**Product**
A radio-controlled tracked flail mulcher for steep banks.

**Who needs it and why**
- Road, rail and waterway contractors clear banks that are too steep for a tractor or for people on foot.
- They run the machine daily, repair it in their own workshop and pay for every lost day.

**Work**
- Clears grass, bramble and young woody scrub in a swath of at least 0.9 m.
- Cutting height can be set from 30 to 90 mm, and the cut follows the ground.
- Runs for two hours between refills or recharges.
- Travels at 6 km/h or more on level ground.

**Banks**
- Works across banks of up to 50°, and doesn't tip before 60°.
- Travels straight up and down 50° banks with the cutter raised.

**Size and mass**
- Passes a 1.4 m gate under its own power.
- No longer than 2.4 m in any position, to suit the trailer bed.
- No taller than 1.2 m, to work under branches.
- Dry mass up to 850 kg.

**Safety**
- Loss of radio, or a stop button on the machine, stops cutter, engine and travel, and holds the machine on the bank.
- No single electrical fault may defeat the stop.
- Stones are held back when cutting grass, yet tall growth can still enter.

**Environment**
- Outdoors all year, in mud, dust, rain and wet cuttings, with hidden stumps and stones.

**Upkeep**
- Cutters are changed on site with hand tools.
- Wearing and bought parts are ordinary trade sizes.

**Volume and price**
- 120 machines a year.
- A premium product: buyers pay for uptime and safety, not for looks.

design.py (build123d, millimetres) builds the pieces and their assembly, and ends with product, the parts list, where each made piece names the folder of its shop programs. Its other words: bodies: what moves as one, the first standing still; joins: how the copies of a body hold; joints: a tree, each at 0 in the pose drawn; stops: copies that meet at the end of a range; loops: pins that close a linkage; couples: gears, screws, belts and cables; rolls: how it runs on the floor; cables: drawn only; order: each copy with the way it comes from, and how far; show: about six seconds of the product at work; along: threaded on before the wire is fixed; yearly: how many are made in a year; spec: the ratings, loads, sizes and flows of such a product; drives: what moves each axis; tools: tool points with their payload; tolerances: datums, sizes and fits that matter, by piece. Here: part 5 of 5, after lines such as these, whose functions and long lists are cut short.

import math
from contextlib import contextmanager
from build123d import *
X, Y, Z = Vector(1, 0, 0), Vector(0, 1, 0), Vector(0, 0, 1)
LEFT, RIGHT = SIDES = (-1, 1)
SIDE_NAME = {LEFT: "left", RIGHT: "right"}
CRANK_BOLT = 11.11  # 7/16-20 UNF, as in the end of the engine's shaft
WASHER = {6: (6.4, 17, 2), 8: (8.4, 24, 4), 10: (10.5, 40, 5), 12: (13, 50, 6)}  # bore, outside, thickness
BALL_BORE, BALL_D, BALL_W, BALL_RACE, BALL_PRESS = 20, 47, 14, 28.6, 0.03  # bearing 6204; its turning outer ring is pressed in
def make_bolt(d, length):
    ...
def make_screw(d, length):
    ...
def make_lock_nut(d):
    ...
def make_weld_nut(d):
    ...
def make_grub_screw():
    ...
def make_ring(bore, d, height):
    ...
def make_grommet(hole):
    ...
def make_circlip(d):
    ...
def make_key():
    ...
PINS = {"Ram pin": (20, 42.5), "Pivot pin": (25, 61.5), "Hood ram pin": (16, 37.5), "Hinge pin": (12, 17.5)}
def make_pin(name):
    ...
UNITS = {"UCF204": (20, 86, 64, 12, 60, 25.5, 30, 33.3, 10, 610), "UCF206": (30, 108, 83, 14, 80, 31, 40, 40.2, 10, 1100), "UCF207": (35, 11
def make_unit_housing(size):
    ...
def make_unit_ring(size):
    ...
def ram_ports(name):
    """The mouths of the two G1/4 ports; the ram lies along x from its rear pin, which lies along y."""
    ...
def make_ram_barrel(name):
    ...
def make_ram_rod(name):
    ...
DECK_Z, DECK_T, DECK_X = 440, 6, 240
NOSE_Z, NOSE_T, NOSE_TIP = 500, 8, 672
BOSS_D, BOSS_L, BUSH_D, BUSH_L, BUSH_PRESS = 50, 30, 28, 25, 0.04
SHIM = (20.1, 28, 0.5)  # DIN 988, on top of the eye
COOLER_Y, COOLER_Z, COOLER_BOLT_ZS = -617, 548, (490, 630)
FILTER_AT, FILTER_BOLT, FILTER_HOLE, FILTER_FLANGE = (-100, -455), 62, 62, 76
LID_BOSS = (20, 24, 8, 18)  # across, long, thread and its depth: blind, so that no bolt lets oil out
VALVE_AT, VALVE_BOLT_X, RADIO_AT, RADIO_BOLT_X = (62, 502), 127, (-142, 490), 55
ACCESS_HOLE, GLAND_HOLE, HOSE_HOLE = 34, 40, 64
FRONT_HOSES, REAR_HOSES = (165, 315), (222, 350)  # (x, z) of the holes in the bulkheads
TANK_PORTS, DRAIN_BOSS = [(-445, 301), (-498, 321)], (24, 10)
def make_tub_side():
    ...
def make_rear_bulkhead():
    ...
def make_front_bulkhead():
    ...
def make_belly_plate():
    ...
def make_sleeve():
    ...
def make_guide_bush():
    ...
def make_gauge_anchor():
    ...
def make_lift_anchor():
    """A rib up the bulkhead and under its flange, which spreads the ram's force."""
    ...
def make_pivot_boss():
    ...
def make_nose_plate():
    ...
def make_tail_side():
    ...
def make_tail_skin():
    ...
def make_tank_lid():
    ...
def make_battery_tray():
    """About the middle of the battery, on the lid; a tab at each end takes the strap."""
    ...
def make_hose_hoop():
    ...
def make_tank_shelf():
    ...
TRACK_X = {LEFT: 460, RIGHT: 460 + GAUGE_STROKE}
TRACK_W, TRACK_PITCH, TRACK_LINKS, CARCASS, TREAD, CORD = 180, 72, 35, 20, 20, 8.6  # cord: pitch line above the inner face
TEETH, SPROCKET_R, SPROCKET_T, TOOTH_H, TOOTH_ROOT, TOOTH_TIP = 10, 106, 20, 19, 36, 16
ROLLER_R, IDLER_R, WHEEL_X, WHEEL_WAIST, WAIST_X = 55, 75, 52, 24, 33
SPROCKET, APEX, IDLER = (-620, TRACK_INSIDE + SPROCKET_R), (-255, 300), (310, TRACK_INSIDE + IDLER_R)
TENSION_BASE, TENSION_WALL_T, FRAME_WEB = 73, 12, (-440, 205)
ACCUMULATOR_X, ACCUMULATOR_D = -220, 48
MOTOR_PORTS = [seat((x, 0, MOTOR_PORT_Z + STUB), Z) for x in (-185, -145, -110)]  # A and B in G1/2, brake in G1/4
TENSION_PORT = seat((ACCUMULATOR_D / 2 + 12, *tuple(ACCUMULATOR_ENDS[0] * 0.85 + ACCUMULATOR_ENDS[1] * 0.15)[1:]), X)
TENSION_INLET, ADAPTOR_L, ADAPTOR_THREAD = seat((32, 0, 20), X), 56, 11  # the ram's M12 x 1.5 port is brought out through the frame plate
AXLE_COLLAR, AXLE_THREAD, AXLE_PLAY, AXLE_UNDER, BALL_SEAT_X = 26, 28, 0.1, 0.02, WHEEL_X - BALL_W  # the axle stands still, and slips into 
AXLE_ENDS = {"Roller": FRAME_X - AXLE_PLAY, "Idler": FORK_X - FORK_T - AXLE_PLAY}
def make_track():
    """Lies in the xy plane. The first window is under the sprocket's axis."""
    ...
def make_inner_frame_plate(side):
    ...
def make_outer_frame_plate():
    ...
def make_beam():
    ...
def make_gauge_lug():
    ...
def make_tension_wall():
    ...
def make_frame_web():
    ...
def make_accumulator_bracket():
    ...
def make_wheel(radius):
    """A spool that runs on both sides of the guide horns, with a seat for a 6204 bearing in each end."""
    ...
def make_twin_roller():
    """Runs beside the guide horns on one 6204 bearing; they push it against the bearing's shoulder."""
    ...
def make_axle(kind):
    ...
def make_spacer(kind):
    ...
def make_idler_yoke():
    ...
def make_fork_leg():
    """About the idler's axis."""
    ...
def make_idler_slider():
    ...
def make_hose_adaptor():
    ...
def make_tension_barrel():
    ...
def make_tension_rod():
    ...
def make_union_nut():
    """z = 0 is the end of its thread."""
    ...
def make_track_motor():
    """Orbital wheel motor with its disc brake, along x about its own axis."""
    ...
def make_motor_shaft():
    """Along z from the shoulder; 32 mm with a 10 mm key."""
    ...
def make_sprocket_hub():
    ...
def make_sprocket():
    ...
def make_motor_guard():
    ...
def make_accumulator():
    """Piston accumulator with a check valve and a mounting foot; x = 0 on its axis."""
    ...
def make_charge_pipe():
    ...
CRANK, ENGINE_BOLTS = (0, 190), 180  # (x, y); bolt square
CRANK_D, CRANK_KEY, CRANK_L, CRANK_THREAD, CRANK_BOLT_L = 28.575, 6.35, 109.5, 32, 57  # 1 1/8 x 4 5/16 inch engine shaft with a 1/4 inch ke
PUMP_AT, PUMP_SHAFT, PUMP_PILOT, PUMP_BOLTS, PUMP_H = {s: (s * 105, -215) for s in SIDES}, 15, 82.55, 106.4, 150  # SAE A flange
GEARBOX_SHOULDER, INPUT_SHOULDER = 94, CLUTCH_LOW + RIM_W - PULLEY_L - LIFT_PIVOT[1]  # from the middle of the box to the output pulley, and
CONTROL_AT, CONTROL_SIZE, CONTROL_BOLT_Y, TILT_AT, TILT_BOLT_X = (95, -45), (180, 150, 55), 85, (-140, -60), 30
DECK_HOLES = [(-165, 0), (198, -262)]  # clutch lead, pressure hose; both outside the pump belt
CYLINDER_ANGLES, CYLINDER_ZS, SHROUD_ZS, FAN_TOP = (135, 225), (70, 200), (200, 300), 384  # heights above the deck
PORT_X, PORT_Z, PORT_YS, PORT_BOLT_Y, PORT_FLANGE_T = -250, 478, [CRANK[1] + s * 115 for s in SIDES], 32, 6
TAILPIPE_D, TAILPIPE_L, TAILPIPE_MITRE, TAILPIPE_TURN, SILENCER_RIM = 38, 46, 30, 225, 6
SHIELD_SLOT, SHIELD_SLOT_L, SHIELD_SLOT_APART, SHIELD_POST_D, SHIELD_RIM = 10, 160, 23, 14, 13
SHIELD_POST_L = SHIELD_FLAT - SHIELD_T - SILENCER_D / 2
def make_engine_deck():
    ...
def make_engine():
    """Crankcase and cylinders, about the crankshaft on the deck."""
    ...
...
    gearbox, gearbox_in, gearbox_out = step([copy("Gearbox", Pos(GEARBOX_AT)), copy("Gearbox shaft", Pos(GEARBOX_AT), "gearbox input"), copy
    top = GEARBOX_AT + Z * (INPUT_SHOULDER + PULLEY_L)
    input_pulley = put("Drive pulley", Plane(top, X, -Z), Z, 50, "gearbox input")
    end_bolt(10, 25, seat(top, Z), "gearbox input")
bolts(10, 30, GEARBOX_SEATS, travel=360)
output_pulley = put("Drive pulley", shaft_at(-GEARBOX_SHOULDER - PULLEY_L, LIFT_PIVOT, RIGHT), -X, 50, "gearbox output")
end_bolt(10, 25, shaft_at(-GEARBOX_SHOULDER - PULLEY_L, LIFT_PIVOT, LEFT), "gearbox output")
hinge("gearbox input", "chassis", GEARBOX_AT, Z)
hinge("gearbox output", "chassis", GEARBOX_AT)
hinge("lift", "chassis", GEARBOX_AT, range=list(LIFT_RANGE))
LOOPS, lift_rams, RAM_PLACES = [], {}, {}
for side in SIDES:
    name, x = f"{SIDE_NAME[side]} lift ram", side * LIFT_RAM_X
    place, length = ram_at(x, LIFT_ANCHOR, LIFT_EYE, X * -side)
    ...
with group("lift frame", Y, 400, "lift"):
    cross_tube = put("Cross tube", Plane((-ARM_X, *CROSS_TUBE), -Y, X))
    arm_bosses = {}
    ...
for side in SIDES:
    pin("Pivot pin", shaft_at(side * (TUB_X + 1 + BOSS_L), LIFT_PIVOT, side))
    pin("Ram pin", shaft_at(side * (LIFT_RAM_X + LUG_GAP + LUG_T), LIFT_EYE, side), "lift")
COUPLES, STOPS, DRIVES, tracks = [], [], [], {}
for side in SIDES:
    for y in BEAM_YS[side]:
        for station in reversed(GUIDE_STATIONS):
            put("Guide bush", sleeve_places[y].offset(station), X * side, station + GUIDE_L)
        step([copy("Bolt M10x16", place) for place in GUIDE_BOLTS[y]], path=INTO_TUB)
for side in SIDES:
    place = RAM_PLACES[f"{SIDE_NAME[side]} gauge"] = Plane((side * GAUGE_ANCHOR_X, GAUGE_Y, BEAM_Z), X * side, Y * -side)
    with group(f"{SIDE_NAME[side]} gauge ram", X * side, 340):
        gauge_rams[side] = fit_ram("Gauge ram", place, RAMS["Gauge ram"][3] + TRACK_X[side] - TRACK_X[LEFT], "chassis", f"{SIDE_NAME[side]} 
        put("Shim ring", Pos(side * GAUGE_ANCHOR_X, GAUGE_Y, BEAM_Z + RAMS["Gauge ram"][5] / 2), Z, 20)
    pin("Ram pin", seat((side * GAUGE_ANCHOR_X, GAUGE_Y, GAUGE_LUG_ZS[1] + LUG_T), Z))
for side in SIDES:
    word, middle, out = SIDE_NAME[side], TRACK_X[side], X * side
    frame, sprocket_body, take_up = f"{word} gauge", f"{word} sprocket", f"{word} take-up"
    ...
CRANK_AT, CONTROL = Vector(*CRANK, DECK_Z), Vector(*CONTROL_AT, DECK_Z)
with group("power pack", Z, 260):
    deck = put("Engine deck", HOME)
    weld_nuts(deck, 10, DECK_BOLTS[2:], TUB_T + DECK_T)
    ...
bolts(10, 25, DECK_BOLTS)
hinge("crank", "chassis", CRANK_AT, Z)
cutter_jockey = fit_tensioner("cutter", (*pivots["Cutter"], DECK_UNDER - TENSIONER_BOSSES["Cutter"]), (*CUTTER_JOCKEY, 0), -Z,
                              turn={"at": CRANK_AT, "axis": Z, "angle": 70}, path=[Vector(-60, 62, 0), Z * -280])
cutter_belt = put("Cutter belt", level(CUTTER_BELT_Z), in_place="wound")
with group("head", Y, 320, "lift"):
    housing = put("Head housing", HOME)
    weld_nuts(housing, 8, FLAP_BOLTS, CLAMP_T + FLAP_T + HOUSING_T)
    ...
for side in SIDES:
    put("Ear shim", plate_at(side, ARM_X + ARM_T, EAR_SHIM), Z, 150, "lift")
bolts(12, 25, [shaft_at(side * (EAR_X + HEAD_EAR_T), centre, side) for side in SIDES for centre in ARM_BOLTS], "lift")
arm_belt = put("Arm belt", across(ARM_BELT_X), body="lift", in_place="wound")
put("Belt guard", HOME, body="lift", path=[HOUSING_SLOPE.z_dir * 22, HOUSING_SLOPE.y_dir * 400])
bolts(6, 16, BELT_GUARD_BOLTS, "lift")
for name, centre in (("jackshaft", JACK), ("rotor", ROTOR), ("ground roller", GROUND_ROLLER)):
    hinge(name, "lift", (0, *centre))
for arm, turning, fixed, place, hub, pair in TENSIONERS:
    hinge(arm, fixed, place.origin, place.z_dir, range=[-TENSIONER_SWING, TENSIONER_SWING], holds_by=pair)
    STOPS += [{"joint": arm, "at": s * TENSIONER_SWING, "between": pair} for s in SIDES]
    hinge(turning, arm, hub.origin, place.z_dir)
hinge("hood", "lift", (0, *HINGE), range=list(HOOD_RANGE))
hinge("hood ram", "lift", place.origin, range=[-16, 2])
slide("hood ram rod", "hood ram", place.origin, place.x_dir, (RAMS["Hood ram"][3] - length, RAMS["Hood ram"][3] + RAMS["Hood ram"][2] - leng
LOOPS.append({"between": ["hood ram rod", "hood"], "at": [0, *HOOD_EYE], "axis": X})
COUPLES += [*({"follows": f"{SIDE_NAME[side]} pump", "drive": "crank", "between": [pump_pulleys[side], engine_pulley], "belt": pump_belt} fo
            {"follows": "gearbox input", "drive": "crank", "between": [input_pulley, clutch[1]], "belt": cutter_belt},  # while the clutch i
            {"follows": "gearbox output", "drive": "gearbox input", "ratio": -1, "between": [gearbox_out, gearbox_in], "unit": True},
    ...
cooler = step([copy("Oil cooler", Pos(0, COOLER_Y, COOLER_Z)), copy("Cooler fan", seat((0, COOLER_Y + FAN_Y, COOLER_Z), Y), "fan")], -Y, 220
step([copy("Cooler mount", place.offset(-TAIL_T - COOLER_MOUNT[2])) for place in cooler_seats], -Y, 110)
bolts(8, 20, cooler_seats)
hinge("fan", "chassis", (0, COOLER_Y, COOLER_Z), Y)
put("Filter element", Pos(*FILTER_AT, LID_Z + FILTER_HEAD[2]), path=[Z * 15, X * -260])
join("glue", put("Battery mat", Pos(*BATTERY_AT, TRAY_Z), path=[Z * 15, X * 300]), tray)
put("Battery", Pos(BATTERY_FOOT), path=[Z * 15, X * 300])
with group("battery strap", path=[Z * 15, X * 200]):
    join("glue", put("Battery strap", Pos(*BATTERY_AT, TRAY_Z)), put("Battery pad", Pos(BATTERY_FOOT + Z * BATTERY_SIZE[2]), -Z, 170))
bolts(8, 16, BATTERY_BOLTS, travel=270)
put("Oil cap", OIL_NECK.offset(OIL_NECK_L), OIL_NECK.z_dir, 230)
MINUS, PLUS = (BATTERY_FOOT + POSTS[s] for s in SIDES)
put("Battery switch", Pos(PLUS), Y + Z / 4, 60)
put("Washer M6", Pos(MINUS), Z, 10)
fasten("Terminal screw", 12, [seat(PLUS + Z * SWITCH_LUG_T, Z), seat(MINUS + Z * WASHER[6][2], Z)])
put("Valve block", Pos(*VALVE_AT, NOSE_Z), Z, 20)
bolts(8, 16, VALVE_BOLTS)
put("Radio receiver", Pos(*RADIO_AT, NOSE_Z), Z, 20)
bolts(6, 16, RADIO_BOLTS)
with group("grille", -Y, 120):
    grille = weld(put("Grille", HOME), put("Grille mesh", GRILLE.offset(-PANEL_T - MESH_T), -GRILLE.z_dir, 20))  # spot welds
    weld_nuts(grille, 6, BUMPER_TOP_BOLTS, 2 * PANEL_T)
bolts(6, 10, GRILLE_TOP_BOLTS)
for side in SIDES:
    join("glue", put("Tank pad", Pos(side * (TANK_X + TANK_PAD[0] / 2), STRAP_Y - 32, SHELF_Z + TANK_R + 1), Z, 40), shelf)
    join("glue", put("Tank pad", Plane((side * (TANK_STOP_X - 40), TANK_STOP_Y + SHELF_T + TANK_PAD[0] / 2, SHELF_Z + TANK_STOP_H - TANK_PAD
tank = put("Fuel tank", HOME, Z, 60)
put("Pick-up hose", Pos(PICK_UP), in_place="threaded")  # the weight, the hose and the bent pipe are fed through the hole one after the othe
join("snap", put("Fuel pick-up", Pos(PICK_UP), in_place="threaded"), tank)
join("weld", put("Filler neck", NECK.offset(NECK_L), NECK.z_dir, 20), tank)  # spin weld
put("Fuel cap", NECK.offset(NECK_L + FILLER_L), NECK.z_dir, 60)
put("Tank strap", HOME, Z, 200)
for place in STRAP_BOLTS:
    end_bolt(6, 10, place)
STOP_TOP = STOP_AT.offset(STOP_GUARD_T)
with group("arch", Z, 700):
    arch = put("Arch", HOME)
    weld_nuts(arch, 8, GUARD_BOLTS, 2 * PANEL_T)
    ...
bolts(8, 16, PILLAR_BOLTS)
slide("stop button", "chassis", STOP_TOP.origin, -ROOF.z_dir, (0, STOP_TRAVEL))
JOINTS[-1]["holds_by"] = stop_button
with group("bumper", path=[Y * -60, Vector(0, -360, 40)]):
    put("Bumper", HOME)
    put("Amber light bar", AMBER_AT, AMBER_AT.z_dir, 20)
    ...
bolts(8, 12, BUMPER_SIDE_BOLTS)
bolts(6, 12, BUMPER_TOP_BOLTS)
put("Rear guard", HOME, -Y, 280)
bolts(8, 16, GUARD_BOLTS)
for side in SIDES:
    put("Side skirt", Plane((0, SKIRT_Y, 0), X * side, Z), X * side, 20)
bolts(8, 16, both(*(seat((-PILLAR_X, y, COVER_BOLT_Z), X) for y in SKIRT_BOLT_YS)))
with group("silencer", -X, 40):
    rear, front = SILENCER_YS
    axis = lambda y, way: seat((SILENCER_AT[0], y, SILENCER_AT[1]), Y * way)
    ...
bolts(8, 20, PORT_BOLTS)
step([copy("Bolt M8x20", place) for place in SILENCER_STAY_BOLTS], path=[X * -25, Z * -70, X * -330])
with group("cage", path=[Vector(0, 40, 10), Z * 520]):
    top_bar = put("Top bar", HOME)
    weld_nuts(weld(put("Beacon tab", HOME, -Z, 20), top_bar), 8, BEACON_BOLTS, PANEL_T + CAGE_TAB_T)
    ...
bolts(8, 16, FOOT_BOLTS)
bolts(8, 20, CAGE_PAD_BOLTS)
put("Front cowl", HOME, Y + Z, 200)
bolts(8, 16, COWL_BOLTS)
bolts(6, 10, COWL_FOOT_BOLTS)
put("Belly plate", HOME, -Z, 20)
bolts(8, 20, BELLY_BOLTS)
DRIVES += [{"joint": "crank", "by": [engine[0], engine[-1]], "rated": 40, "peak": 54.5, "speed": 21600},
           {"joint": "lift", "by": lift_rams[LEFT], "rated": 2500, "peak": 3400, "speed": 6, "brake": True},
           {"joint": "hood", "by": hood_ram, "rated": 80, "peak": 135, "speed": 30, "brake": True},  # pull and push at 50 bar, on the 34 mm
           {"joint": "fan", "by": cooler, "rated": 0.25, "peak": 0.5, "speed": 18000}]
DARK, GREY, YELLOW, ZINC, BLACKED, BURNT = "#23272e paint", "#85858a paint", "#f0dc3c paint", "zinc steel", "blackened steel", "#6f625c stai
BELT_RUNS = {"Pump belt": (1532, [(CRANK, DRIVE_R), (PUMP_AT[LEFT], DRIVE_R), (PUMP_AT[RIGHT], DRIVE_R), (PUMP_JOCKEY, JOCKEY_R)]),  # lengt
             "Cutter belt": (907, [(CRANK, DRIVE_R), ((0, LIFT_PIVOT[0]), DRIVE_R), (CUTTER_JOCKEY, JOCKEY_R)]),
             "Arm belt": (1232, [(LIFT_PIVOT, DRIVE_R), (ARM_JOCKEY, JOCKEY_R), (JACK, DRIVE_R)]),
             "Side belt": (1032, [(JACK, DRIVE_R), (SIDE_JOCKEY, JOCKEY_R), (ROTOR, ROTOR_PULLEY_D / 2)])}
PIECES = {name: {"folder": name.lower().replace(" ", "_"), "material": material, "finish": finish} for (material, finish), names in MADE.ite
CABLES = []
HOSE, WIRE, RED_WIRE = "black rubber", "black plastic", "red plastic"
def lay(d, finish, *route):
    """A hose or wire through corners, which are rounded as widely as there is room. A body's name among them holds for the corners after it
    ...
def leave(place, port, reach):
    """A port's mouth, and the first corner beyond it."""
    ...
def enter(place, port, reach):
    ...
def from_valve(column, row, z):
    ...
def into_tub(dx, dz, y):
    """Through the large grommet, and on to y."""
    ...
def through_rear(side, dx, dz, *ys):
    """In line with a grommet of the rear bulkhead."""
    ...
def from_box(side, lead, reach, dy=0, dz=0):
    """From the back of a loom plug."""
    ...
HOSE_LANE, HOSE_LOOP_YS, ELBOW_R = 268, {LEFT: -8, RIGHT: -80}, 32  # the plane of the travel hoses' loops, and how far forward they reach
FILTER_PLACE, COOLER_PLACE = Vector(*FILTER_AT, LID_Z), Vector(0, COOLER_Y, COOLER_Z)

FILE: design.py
for side in SIDES:
    frame, pump = f"{SIDE_NAME[side]} gauge", Vector(*PUMP_AT[side], DECK_Z)
    motor_place = Plane((side * TRACK_X[side], *SPROCKET), X * side, Z)
    for k, port in enumerate(PUMP_PORTS[side]):  # travel
        (x, y, z), lane, dz, apex = pump + port.origin, side * HOSE_LANE, 21 * k - 10.5, HOSE_LOOP_YS[side] - 24 * k
        lay(16, ZINC, (x, y, z), (lane, y, z), (lane, y + ELBOW_R, z))  # swept elbow
        lay(19, HOSE, (lane, y + ELBOW_R, z), (lane, apex, z), (lane, apex, REAR_HOSES[1] + dz), (lane, -250, REAR_HOSES[1] + dz), *through_rear(side, 6, dz, -325), *through_rear(side, -2, dz, -520 - 12 * k),
            frame, *enter(motor_place, MOTOR_PORTS[k], 104 + 24 * k))
    loop = [(100, -215, 300), (-60, -215, 310), (-70, -70, 341), (-208, -70, 341)] if side == LEFT else [(165, 120, 348), (170, -230, 345)]
    lay(10, HOSE, *from_valve(3, side == LEFT, FRONT_HOSES[1] + 15 * side), *into_tub(0, 15 * side, -150 if side == LEFT else 250), *loop, *through_rear(side, -15, -9, -300), *through_rear(side, -24, -9, -500), (side * 205, -570, 320),
        frame, (side * (TRACK_X[side] - 150), -665, 310), *enter(motor_place, MOTOR_PORTS[2], 70))  # brake
    lane, inlet = side * (TRACK_X[side] - 122), (TENSION_BASE + TENSION_INLET.origin.Z, IDLER[1])
    port = Vector(side * (TRACK_X[side] + ACCUMULATOR_X + TENSION_PORT.origin.X), TENSION_PORT.origin.Y, TENSION_PORT.origin.Z)
    lay(10, HOSE, frame, port, (lane, port.Y, port.Z), (lane, 170, port.Z), (lane, 170, IDLER[1]), (lane, *inlet), (side * (TRACK_X[side] - TENSION_INLET.origin.X - ADAPTOR_L), *inlet))  # tension
    for k, port in enumerate(ram_ports("Gauge ram")):
        z = FRONT_HOSES[1] + 15 - 30 * k
        lay(10, HOSE, *from_valve(3 + side, k, z), *[(66, 460, z)] * (side == LEFT and k == 0), *into_tub(15 * side, z - FRONT_HOSES[1], -20 - 20 * k), *enter(RAM_PLACES[frame], port, z - 220))
    for k, port in enumerate(ram_ports("Lift ram")):
        ram = f"{SIDE_NAME[side]} lift ram"
        over = [] if side == RIGHT else [(-90, 412 + 22 * k, 425 + 10 * k), (-150, 412 + 22 * k, 425 + 10 * k)]
        lay(10, HOSE, *from_valve(6 * (side == RIGHT), k, 435 + 10 * k), *over, ram, *enter(RAM_PLACES[ram], port, 50 + 20 * (side == RIGHT)))
    lay(19, HOSE, *leave(FILTER_PLACE, FILTER_OUTLETS[side], 92), *[(105, -352, 560)] * (side == RIGHT), enter(pump, PUMP_INLET, 0)[0])  # suction
    way = [(-22, -380, 480), (-38, -514, 562)] if side == LEFT else [(-45, -340, 455), (-20, -510, 505)]  # between the filter and the battery
    lay(16, HOSE, *leave(pump, PUMP_DRAIN, 30 if side == LEFT else 65), *way, *enter(COOLER_PLACE, COOLER_INLETS[1 + (side == LEFT)], 56))  # case oil
lay(19, HOSE, *leave(FILTER_PLACE, FILTER_OUTLETS["service"], 170), *enter(SERVICE_AT, SERVICE_INLET, 91))
for k, port in enumerate(ram_ports("Hood ram")):
    lay(10, HOSE, *from_valve(1, k, 375 + 14 * k), "lift", (70 + 14 * k, 660, 270 + 14 * k), (70 + 14 * k, 830, 385 + 14 * k), "hood ram", *enter(RAM_PLACES["hood ram"], port, 45 + 14 * k))
lay(13, HOSE, *leave(SERVICE_AT, SERVICE_OUTLET, 50), (204, -275, 575), (*DECK_HOLES[1], 480), (*DECK_HOLES[1], FRONT_HOSES[1]), *into_tub(8, 0, 40)[::-1], *from_valve(5, 1, FRONT_HOSES[1])[::-1])
lay(13, HOSE, *from_valve(5, 0, FRONT_HOSES[1]), *into_tub(-8, 0, -250), *through_rear(LEFT, -15, 9, -265, -385), (-197, -490, 450), (-146, -535, 513), enter(COOLER_PLACE, COOLER_INLETS[0], 0)[0])  # return
lay(19, HOSE, *leave(COOLER_PLACE, COOLER_OUTLET, 14), *enter(FILTER_PLACE, FILTER_INLET, 14))
lay(8, HOSE, PICK_UP + Vector(0, 9, 8), (PICK_UP.X, -368, TANK_TOP + 8), (-150, -330, 790), (-225, -175, 740), (-250, -140, 705), (-250, -107, 705))  # petrol, to the filter
lay(8, HOSE, (-250, -63, 705), (-245, -10, 690), (-245, 45, 690), (-225, 65, 710), (-225, 85, 710))  # and to the injection

for side in SIDES:  # from the board's plugs to the sockets
    for y in BOX_LEADS:
        lay(5, WIRE, *(CONTROL + Vector(side * x, y, z) for x, z in ((PLUG_X, PLUG_TOP), (PLUG_X, BOX_LEAD_Z + 4), (CONTROL_SIZE[0] / 2 - BOX_WALL - 3, BOX_LEAD_Z + 4))))
lay(9, RED_WIRE, *leave(PLUS, SWITCH_STUD, 36), (236, -290, 612), (228, 295, 612), (161, 295, 612))  # starter
lay(9, WIRE, MINUS + Vector(0, 8, 2), MINUS + Vector(0, 50, 4), (10, -300, 600), (10, -60, 600), (0, 0, 600), (0, 52, 600))  # crankcase
lay(5, RED_WIRE, *from_box(LEFT, 0, 19, -4, 5), (-25, -170, 483), (18, -230, 500), (18, -305, 580), *enter(PLUS, SWITCH_FUSED, 26))
lay(5, WIRE, *from_box(LEFT, 0, 26, 4, 5), (-36, -190, 483), (-18, -300, 592), MINUS + Vector(-16, 45, 0), MINUS + Vector(-6, 6, 2))
for side in SIDES:  # swash actuators
    lay(6, WIRE, *from_box(LEFT, 1, 36 - 5 * side, -4 * side, 5), (-53 + 5 * side, -140 + 2 * side, 510), (side * 70, -155, 510))
lay(5, WIRE, *from_box(LEFT, 2, 60, -4, -5), (-100, -118, 460), (TILT_AT[0], -118, 452), (TILT_AT[0], TILT_AT[1] - 23 - SOCKET_L, 452))  # tilt sensor
lay(4, WIRE, *from_box(LEFT, 2, 60, 4, 5), (-185, -130, 490), (-180, -330, 505), (-172, FILTER_AT[1] + 25, 452), (FILTER_AT[0] - FILTER_HEAD[0] / 2, FILTER_AT[1] + 25, 452))  # oil temperature
lay(6, WIRE, *from_box(LEFT, 3, 80, -4, 5), (-215, -110, 500), (-235, -170, 640), (-280, -250, 730), (-200, -350, 840), (-170, -366, 908), STOP_TOP.from_local_coords((0, STOP_BLOCK_L / 2, 8 - STOP_DEEP)))  # stop button
lay(6, WIRE, *from_box(LEFT, 4, 60, 0, -5), (*DECK_HOLES[0], 473), (*DECK_HOLES[0], 372), (-40, CRANK[1] - 57, 372))  # clutch
lay(4, WIRE, *from_box(LEFT, 5, 70, -4, 5), (-205, -95, 510), (-224, -165, 650), (-265, -235, 745), (-130, -365, 885), (-122, -440, 880), PICK_UP + Vector(-6, 7, 10))  # fuel level
lay(8, WIRE, *from_box(LEFT, 5, 28, 4), (-45, 30, 560), (-45, 30, DECK_Z + SHROUD_ZS[0]))  # engine control unit
for side, place, lead in zip(SIDES, LIGHT_BAR_PLACES, (3, 2)):
    start = [*from_box(LEFT, lead, 80, 4, 5), (-226, -105, 500)] if side == LEFT else from_box(RIGHT, lead, 34)
    lay(4, WIRE, *start, (side * 246, -150, 620), (side * 292, -270, 630), place.offset(-30).origin, place.offset(-LEAD_SLEEVE[1]).origin)
lay(6, WIRE, *from_box(RIGHT, 0, 22), (236, -250, 458), (236, -310, 470), (190, -370, 455), (190, -495, 455), (120, -492, 520), (0, -495, COOLER_Z), (0, COOLER_Y + FAN_Y + 54, COOLER_Z))  # fan
lay(5, WIRE, *from_box(RIGHT, 1, 34), (245, -260, 452), (245, -320, 460), (200, -380, 428), (196, -540, 428), (190, -640, 460), (188, -715, 480), AMBER_AT.offset(-34).origin,
    AMBER_AT.offset(-LEAD_SLEEVE[1]).origin)
for lamp in BLUE_LAMPS:
    lay(3, WIRE, AMBER_AT.offset(-LEAD_SLEEVE[1]).origin + X * lamp.origin.X / 60, AMBER_AT.offset(-42).origin + X * lamp.origin.X / 60, lamp.offset(-42).origin, lamp.offset(-24).origin)
lay(5, WIRE, *from_box(RIGHT, 3, 40), (247, -60, 600), (284, -130, 640), (288, -265, 760), (236, -300, 897), (266, -55, 942), (140, -6, 1003), (50, 25, 972), (*BEACON_AT, 972), (*BEACON_AT, BEACON_TAB_Z - LEAD_SLEEVE[1]))
lay(6, WIRE, *from_box(RIGHT, 4, 40, -4), (240, 380, 462), (-60, 405, 480), (RADIO_AT[0], 415, NOSE_Z + 22), (RADIO_AT[0], RADIO_AT[1] - 35 - SOCKET_L, NOSE_Z + 22))
lay(5, WIRE, *from_box(RIGHT, 4, 32, 4), (230, 372, 452), (100, 420, 450), (14, 470, 400), (14, 540, 360), "lift", (56, 660, 262), (56, 830, 378),
    "hood ram", RAM_PLACES["hood ram"].from_local_coords((80, 56, 0)), RAM_PLACES["hood ram"].from_local_coords((80, 21, 0)))  # end switch
lay(10, WIRE, *from_box(RIGHT, 5, 36, 0, 5), (212, 330, 483), (150, 410, NOSE_Z + 32), (150, VALVE_AT[1] - 35 - SOCKET_L, NOSE_Z + 32))  # valve coils


def placed(name, piece):
    return [place * piece for place in PLACES[name]]


if __name__ == "__main__":
    assembly = Compound(children=[
        *placed("Tub side", make_tub_side()),  # Tub side
        *placed("Gauge sleeve", make_sleeve()),  # Gauge sleeve
        *placed("Gauge anchor", make_gauge_anchor()),  # Gauge anchor
        *placed("Rear bulkhead", make_rear_bulkhead()),  # Rear bulkhead
        *placed("Weld nut M8", make_weld_nut(8)),  # Weld nut M8
        *placed("Weld nut M10", make_weld_nut(10)),  # Weld nut M10
        *placed("Front bulkhead", make_front_bulkhead()),  # Front bulkhead
        *placed("Lift anchor", make_lift_anchor()),  # Lift anchor
        *placed("Pivot boss", make_pivot_boss()),  # Pivot boss
        *placed("Nose plate", make_nose_plate()),  # Nose plate
        *placed("Tail skin", make_tail_skin()),  # Tail skin
        *placed("Drain boss", make_post(*DRAIN_BOSS, 10, DRAIN_BOSS[1])),  # Drain boss
        *placed("Tail side", make_tail_side()),  # Tail side
        *placed("Hose hoop", make_hose_hoop()),  # Hose hoop
        *placed("Oil tank lid", make_tank_lid()),  # Oil tank lid
        *placed("Lid boss", make_post(*LID_BOSS)),  # Lid boss
        *placed("Battery tray", make_battery_tray()),  # Battery tray
        *placed("Oil filler neck", make_oil_neck()),  # Oil filler neck
        *placed("Tank shelf", make_tank_shelf()),  # Tank shelf
        *placed("Bumper stay", make_bumper_stay()),  # Bumper stay
        *placed("Tank plug", make_bolt(10, 16)),  # Tank plug
        *placed("Large grommet", make_grommet(HOSE_HOLE)),  # Large grommet
        *placed("Grommet", make_grommet(GLAND_HOLE)),  # Grommet
        *placed("Oil filter", make_oil_filter()),  # Oil filter
        *placed("Bolt M8x25", make_bolt(8, 25)),  # Bolt M8x25
        *placed("Pivot bush", make_ring(PINS["Pivot pin"][0], BUSH_D + BUSH_PRESS, BUSH_L)),  # Pivot bush
        *placed("Gearbox", make_gearbox()),  # Gearbox
        *placed("Gearbox shaft", make_gearbox_shaft(INPUT_SHOULDER, 1)),  # Gearbox shaft
        *placed("Gearbox output shaft", make_gearbox_shaft(GEARBOX_SHOULDER, -1)),  # Gearbox output shaft
        *placed("Drive pulley", make_pulley("Drive pulley")),  # Drive pulley
        *placed("Washer M10", make_ring(*WASHER[10])),  # Washer M10
        *placed("Bolt M10x25", make_bolt(10, 25)),  # Bolt M10x25
        *placed("Bolt M10x30", make_bolt(10, 30)),  # Bolt M10x30
        *placed("Lift ram barrel", make_ram_barrel("Lift ram")),  # Lift ram barrel
        *placed("Lift ram rod", make_ram_rod("Lift ram")),  # Lift ram rod
        *placed("Ram pin", make_pin("Ram pin")),  # Ram pin
        *placed("Circlip 20", make_circlip(20)),  # Circlip 20
        *placed("Cross tube", make_cross_tube()),  # Cross tube
        *placed("Lift lug", make_lift_lug()),  # Lift lug
        *placed("Lift arm", make_lift_arm()),  # Lift arm
        *placed("Jockey bracket", make_jockey_bracket()),  # Jockey bracket
        *placed("Tensioner base", make_tensioner_base()),  # Tensioner base
        *placed("Tensioner arm", make_tensioner_arm()),  # Tensioner arm
        *placed("Jockey hub", make_jockey_hub()),  # Jockey hub
        *placed("Jockey wheel", make_jockey_wheel()),  # Jockey wheel
        *placed("Bolt M12x25", make_bolt(12, 25)),  # Bolt M12x25
        *placed("Pivot pin", make_pin("Pivot pin")),  # Pivot pin
        *placed("Circlip 25", make_circlip(25)),  # Circlip 25
        *placed("Guide bush", make_guide_bush()),  # Guide bush
        *placed("Bolt M10x16", make_bolt(10, 16)),  # Bolt M10x16
        *placed("Gauge ram barrel", make_ram_barrel("Gauge ram")),  # Gauge ram barrel
        *placed("Gauge ram rod", make_ram_rod("Gauge ram")),  # Gauge ram rod
        *placed("Shim ring", make_ring(*SHIM)),  # Shim ring
        *placed("Inner frame plate left", make_inner_frame_plate(LEFT)),  # Inner frame plate left
        *placed("Gauge beam", make_beam()),  # Gauge beam
        *placed("Tension wall", make_tension_wall()),  # Tension wall
        *placed("Frame web", make_frame_web()),  # Frame web
        *placed("Outer frame plate", make_outer_frame_plate()),  # Outer frame plate
        *placed("Gauge lug", make_gauge_lug()),  # Gauge lug
        *placed("Accumulator bracket", make_accumulator_bracket()),  # Accumulator bracket
        *placed("Tension ram barrel", make_tension_barrel()),  # Tension ram barrel
        *placed("Tension ram rod", make_tension_rod()),  # Tension ram rod
        *placed("Bolt M12x30", make_bolt(12, 30)),  # Bolt M12x30
        *placed("Hose adaptor", make_hose_adaptor()),  # Hose adaptor
        *placed("Idler yoke", make_idler_yoke()),  # Idler yoke
        *placed("Fork leg", make_fork_leg()),  # Fork leg
        *placed("Bolt M12x40", make_bolt(12, 40)),  # Bolt M12x40
        *placed("Idler", make_wheel(IDLER_R)),  # Idler
        *placed("Bearing inner ring", make_ring(BALL_BORE, BALL_RACE, BALL_W)),  # Bearing inner ring
        *placed("Bearing outer ring", make_ring(BALL_RACE + 0.1, BALL_D, BALL_W)),  # Bearing outer ring
        *placed("Idler axle", make_axle("Idler")),  # Idler axle
        *placed("Idler spacer", make_spacer("Idler")),  # Idler spacer
        *placed("Idler slider", make_idler_slider()),  # Idler slider
        *placed("Bolt M12x35", make_bolt(12, 35)),  # Bolt M12x35
        *placed("Road roller", make_wheel(ROLLER_R)),  # Road roller
        *placed("Roller axle", make_axle("Roller")),  # Roller axle
        *placed("Roller spacer", make_spacer("Roller")),  # Roller spacer
        *placed("Twin roller", make_twin_roller()),  # Twin roller
        *placed("Track motor", make_track_motor()),  # Track motor
        *placed("Track motor shaft", make_motor_shaft()),  # Track motor shaft
        *placed("Sprocket hub", make_sprocket_hub()),  # Sprocket hub
        *placed("Washer M12", make_ring(*WASHER[12])),  # Washer M12
        *placed("Sprocket", make_sprocket()),  # Sprocket
        *placed("Motor guard", make_motor_guard()),  # Motor guard
        *placed("Bolt M10x20", make_bolt(10, 20)),  # Bolt M10x20
        *placed("Accumulator", make_accumulator()),  # Accumulator
        *placed("Bolt M8x20", make_bolt(8, 20)),  # Bolt M8x20
        *placed("Union nut", make_union_nut()),  # Union nut
        *placed("Charge pipe", make_charge_pipe()),  # Charge pipe
        *placed("Track", make_track()),  # Track
        *placed("Inner frame plate right", make_inner_frame_plate(RIGHT)),  # Inner frame plate right
        *placed("Engine deck", make_engine_deck()),  # Engine deck
        *placed("Clutch stay", make_clutch_stay()),  # Clutch stay
        *placed("Pump tensioner boss", make_tensioner_boss("Pump")),  # Pump tensioner boss
        *placed("Cutter tensioner boss", make_tensioner_boss("Cutter")),  # Cutter tensioner boss
        *placed("Control box", make_control_box()),  # Control box
        *placed("Bolt M6x16", make_bolt(6, 16)),  # Bolt M6x16
        *placed("Control board", make_control_board()),  # Control board
        *placed("Screw M3x8", make_screw(3, 8)),  # Screw M3x8
        *placed("Control box lid", make_control_lid()),  # Control box lid
        *placed("Screw M4x12", make_screw(4, 12)),  # Screw M4x12
        *placed("Loom plug", make_loom_plug()),  # Loom plug
        *placed("Screw M4x25", make_screw(4, 25)),  # Screw M4x25
        *placed("Tilt sensor", make_tilt_sensor()),  # Tilt sensor
        *placed("Travel pump", make_pump()),  # Travel pump
        *placed("Travel pump shaft", make_pump_shaft()),  # Travel pump shaft
        *placed("Pump pulley", make_pulley("Pump pulley")),  # Pump pulley
        *placed("Washer M8", make_ring(*WASHER[8])),  # Washer M8
        *placed("Service pump", make_service_pump()),  # Service pump
        *placed("Engine", make_engine()),  # Engine
        *placed("Engine shroud", make_engine_shroud()),  # Engine shroud
        *placed("Air cleaner", make_air_cleaner()),  # Air cleaner
        *placed("Fuel filter", make_fuel_filter()),  # Fuel filter
        *placed("Crankshaft", make_crankshaft()),  # Crankshaft
        *placed("Pre-cleaner", make_pre_cleaner()),  # Pre-cleaner
        *placed("Engine pulley", make_pulley("Engine pulley")),  # Engine pulley
        *placed("Pump belt", make_belt(BELT_RUNS["Pump belt"][1])),  # Pump belt
        *placed("Clutch field", make_clutch_field()),  # Clutch field
        *placed("Clutch rotor", make_clutch_rotor()),  # Clutch rotor
        *placed("Crank bolt", make_bolt(CRANK_BOLT, CRANK_BOLT_L)),  # Crank bolt
        *placed("Bolt M8x16", make_bolt(8, 16)),  # Bolt M8x16
        *placed("Cutter belt", make_belt(BELT_RUNS["Cutter belt"][1])),  # Cutter belt
        *placed("Head housing", make_housing()),  # Head housing
        *placed("Weld nut M6", make_weld_nut(6)),  # Weld nut M6
        *placed("Jackshaft bracket", make_jack_wall()),  # Jackshaft bracket
        *placed("Jackshaft tube", make_tube(JACK_TUBE_D, JACK_TUBE_WALL, JACK_TUBE_L)),  # Jackshaft tube
        *placed("Head ear", make_head_ear()),  # Head ear
        *placed("Hood ram anchor", make_hood_anchor()),  # Hood ram anchor
        *placed("Hinge lug", make_hinge_lug()),  # Hinge lug
        *placed("Head side left", make_head_side(LEFT)),  # Head side left
        *placed("Head side right", make_head_side(RIGHT)),  # Head side right
        *placed("Cover post", make_post(COVER_POST_D, -COVER_X - COVER_T - HEAD_OUT, 8, COVER_POST_THREAD)),  # Cover post
        *placed("Debris flap", make_flap()),  # Debris flap
        *placed("Flap clamp", make_flap_clamp()),  # Flap clamp
        *placed("Rotor tube", make_bored_tube(ROTOR_WALL)),  # Rotor tube
        *placed("Rotor drive stub", make_stub("UCF207", ROTOR_WALL, driven=True)),  # Rotor drive stub
        *placed("Rotor stub", make_stub("UCF207", ROTOR_WALL)),  # Rotor stub
        *placed("Balance weight", make_balance_weight()),  # Balance weight
        *placed("Flail lug", make_flail_lug()),  # Flail lug
        *placed("Flail", make_flail()),  # Flail
        *placed("Flail bush", make_ring(FLAIL_BUSH_BORE, FLAIL_BUSH_D, FLAIL_BUSH_L)),  # Flail bush
        *placed("Bolt M12x45", make_bolt(12, 45)),  # Bolt M12x45
        *placed("Lock nut M12", make_lock_nut(12)),  # Lock nut M12
        *placed("Roller tube", make_bored_tube(ROLLER_WALL)),  # Roller tube
        *placed("Roller stub", make_stub("UCF204", ROLLER_WALL)),  # Roller stub
        *placed("UCF207 housing", make_unit_housing("UCF207")),  # UCF207 housing
        *placed("UCF207 inner ring", make_unit_ring("UCF207")),  # UCF207 inner ring
        *placed("Grub screw", make_grub_screw()),  # Grub screw
        *placed("Roller plate", make_roller_plate()),  # Roller plate
        *placed("UCF204 housing", make_unit_housing("UCF204")),  # UCF204 housing
        *placed("UCF204 inner ring", make_unit_ring("UCF204")),  # UCF204 inner ring
        *placed("Skid", make_skid()),  # Skid
        *placed("Slot filler", make_slot_filler()),  # Slot filler
        *placed("Jackshaft", make_jackshaft()),  # Jackshaft
        *placed("UCF206 housing", make_unit_housing("UCF206")),  # UCF206 housing
        *placed("UCF206 inner ring", make_unit_ring("UCF206")),  # UCF206 inner ring
        *placed("Key", make_key()),  # Key
        *placed("Rotor pulley", make_pulley("Rotor pulley")),  # Rotor pulley
        *placed("Side belt", make_belt(BELT_RUNS["Side belt"][1])),  # Side belt
        *placed("Belt cover", make_belt_cover()),  # Belt cover
        *placed("Warning sign", make_warning_sign()),  # Warning sign
        *placed("Belt guard", make_belt_guard()),  # Belt guard
        *placed("Hood", make_hood()),  # Hood
        *placed("Hood horn", make_hood_horn()),  # Hood horn
        *placed("Hood lug", make_hood_lug()),  # Hood lug
        *placed("Front curtain", make_curtain()),  # Front curtain
        *placed("Hinge pin", make_pin("Hinge pin")),  # Hinge pin
        *placed("Circlip 12", make_circlip(12)),  # Circlip 12
        *placed("Hood ram barrel", make_ram_barrel("Hood ram")),  # Hood ram barrel

        *placed("Hood ram rod", make_ram_rod("Hood ram")),  # Hood ram rod
        *placed("Hood ram pin", make_pin("Hood ram pin")),  # Hood ram pin
        *placed("Circlip 16", make_circlip(16)),  # Circlip 16
        *placed("Ear shim", make_ear_shim()),  # Ear shim
        *placed("Arm belt", make_belt(BELT_RUNS["Arm belt"][1])),  # Arm belt
        *placed("Oil cooler", make_oil_cooler()),  # Oil cooler
        *placed("Cooler fan", make_fan()),  # Cooler fan
        *placed("Cooler mount", make_ring(*COOLER_MOUNT)),  # Cooler mount
        *placed("Filter element", make_filter_element()),  # Filter element
        *placed("Oil cap", make_oil_cap()),  # Oil cap
        *placed("Battery mat", make_battery_mat()),  # Battery mat
        *placed("Battery", make_battery()),  # Battery
        *placed("Battery strap", make_battery_strap()),  # Battery strap
        *placed("Battery pad", make_battery_pad()),  # Battery pad
        *placed("Battery switch", make_battery_switch()),  # Battery switch
        *placed("Washer M6", make_ring(*WASHER[6])),  # Washer M6
        *placed("Terminal screw", make_bolt(6, 12)),  # Terminal screw
        *placed("Valve block", make_valve_block()),  # Valve block
        *placed("Radio receiver", make_receiver()),  # Radio receiver
        *placed("Grille", make_grille()),  # Grille
        *placed("Grille mesh", make_grille_mesh()),  # Grille mesh
        *placed("Bolt M6x10", make_bolt(6, 10)),  # Bolt M6x10
        *placed("Tank pad", make_tank_pad()),  # Tank pad
        *placed("Fuel tank", make_fuel_tank()),  # Fuel tank
        *placed("Fuel pick-up", make_pick_up()),  # Fuel pick-up
        *placed("Pick-up hose", make_pick_up_hose()),  # Pick-up hose
        *placed("Filler neck", make_filler()),  # Filler neck
        *placed("Fuel cap", make_fuel_cap()),  # Fuel cap
        *placed("Tank strap", make_tank_strap()),  # Tank strap
        *placed("Arch", make_arch()),  # Arch
        *placed("Stop guard", make_stop_guard()),  # Stop guard
        *placed("Stop button", make_stop_body()),  # Stop button
        *placed("Stop button head", make_stop_head()),  # Stop button head
        *placed("Stop button nut", make_stop_nut()),  # Stop button nut
        *placed("Stop button contacts", make_stop_contacts()),  # Stop button contacts
        *placed("Red light bar", make_light_bar()),  # Red light bar
        *placed("Lock nut M4", make_lock_nut(4)),  # Lock nut M4
        *placed("Bumper", make_bumper()),  # Bumper
        *placed("Amber light bar", make_light_bar(amber=True)),  # Amber light bar
        *placed("Blue lamp", make_blue_lamp()),  # Blue lamp
        *placed("Panel nut", make_ring(BLUE_THREAD, 29, 6)),  # Panel nut
        *placed("Bolt M8x12", make_bolt(8, 12)),  # Bolt M8x12
        *placed("Bolt M6x12", make_bolt(6, 12)),  # Bolt M6x12
        *placed("Rear guard", make_rear_guard()),  # Rear guard
        *placed("Side skirt", make_skirt()),  # Side skirt
        *placed("Silencer shell", make_silencer_shell()),  # Silencer shell
        *placed("Silencer baffle", make_silencer_baffle()),  # Silencer baffle
        *placed("Silencer outlet end", make_silencer_end(True)),  # Silencer outlet end
        *placed("Silencer end", make_silencer_end(False)),  # Silencer end
        *placed("Tailpipe", make_tailpipe()),  # Tailpipe
        *placed("Header pipe", make_header()),  # Header pipe
        *placed("Port flange", make_port_flange()),  # Port flange
        *placed("Silencer stay", make_silencer_stay()),  # Silencer stay
        *placed("Shield post", make_post(SHIELD_POST_D, SHIELD_POST_L, 6, SHIELD_POST_L)),  # Shield post
        *placed("Heat shield", make_heat_shield()),  # Heat shield
        *placed("Inner heat shield", make_inner_shield()),  # Inner heat shield
        *placed("Top bar", make_top_bar()),  # Top bar
        *placed("Beacon tab", make_beacon_tab()),  # Beacon tab
        *placed("Cage rail left", make_cage_rail(LEFT)),  # Cage rail left
        *placed("Cage gusset", make_gusset()),  # Cage gusset
        *placed("Cage pad", make_cage_pad()),  # Cage pad
        *placed("Cage foot", make_cage_foot()),  # Cage foot
        *placed("Cage strut", make_cage_strut()),  # Cage strut
        *placed("Cowl tab", make_cowl_tab()),  # Cowl tab
        *placed("Cage rail right", make_cage_rail(RIGHT)),  # Cage rail right
        *placed("Beacon bracket", make_beacon_bracket()),  # Beacon bracket
        *placed("Beacon", make_beacon()),  # Beacon
        *placed("Front cowl", make_cowl()),  # Front cowl
        *placed("Belly plate", make_belly_plate()),  # Belly plate
    ])

product = {
    "name": "Remote-controlled tracked flail mulcher robot",
    "yearly": 120,
    "pieces": PIECES,
    "bodies": BODIES,
    "joins": JOINS,
    "joints": JOINTS,
    "stops": STOPS,
    "loops": LOOPS,
    "couples": COUPLES,
    "drives": DRIVES,
    "rolls": {"along": Y, "wheels": []},
    "tools": [{"on": housing, "at": [0, ROTOR[0], HOUSING_TOP], "payload_kg": 20}],  # an estimate of the cuttings and soil that lie on the head
    "tolerances": {**{name: {"features": [{"at": [0, 0, s * (WHEEL_X - BALL_W / 2)], "size": "JS6"} for s in SIDES]} for name in ("Road roller", "Idler")},
                   **{f"{kind} axle": {"features": [{"at": [(BALL_BORE - AXLE_UNDER) / 2, 0, s * WHEEL_X], "size": "js6"} for s in SIDES]} for kind in AXLE_ENDS},
                   "Twin roller": {"features": [{"at": [0, 0, WHEEL_X - BALL_W / 2], "size": "JS6"}]},
                   **{name: {"features": [{"at": [(UNITS[size][0] - JOURNAL_UNDER) / 2, 0, HEAD_OUT + 20 - ROTOR_X], "size": "js6"}]}
                      for name, size in (("Rotor drive stub", "UCF207"), ("Rotor stub", "UCF207"), ("Roller stub", "UCF204"))},
                   "Pivot boss": {"features": [{"at": [0, 0, BOSS_L / 2], "size": "H7"}]}},
    "cables": CABLES,
    "order": ORDER,
    "show": [{"move": {"hood": -60, "lift": 18}, "seconds": 1.2},
             {"move": {"left gauge": 200}, "seconds": 1},
             {"move": {"lift": 1, "crank": -720}, "seconds": 1},
             {"move": {"crank": -2880, "left sprocket": -360, "right sprocket": -360, "roll": TEETH * TRACK_PITCH, "fan": 1440}, "seconds": 2, "steady": True},
             {"move": {"hood": 0, "left gauge": 0, "right gauge": -200}, "seconds": 1.2}],
    "spec": {"size": [None, 2020, 1050], "grams": 740000, "volts": 12, "use": "vehicle, outdoor",
             "flows": [{"of": "exhaust gas", "bar": 0.1, "in": [PORT_X - 8, y, PORT_Z], "out": TAILPIPE_AT.from_local_coords((0, 0, TAILPIPE_L - 5)), "bore": 20} for y in PORT_YS]},
}
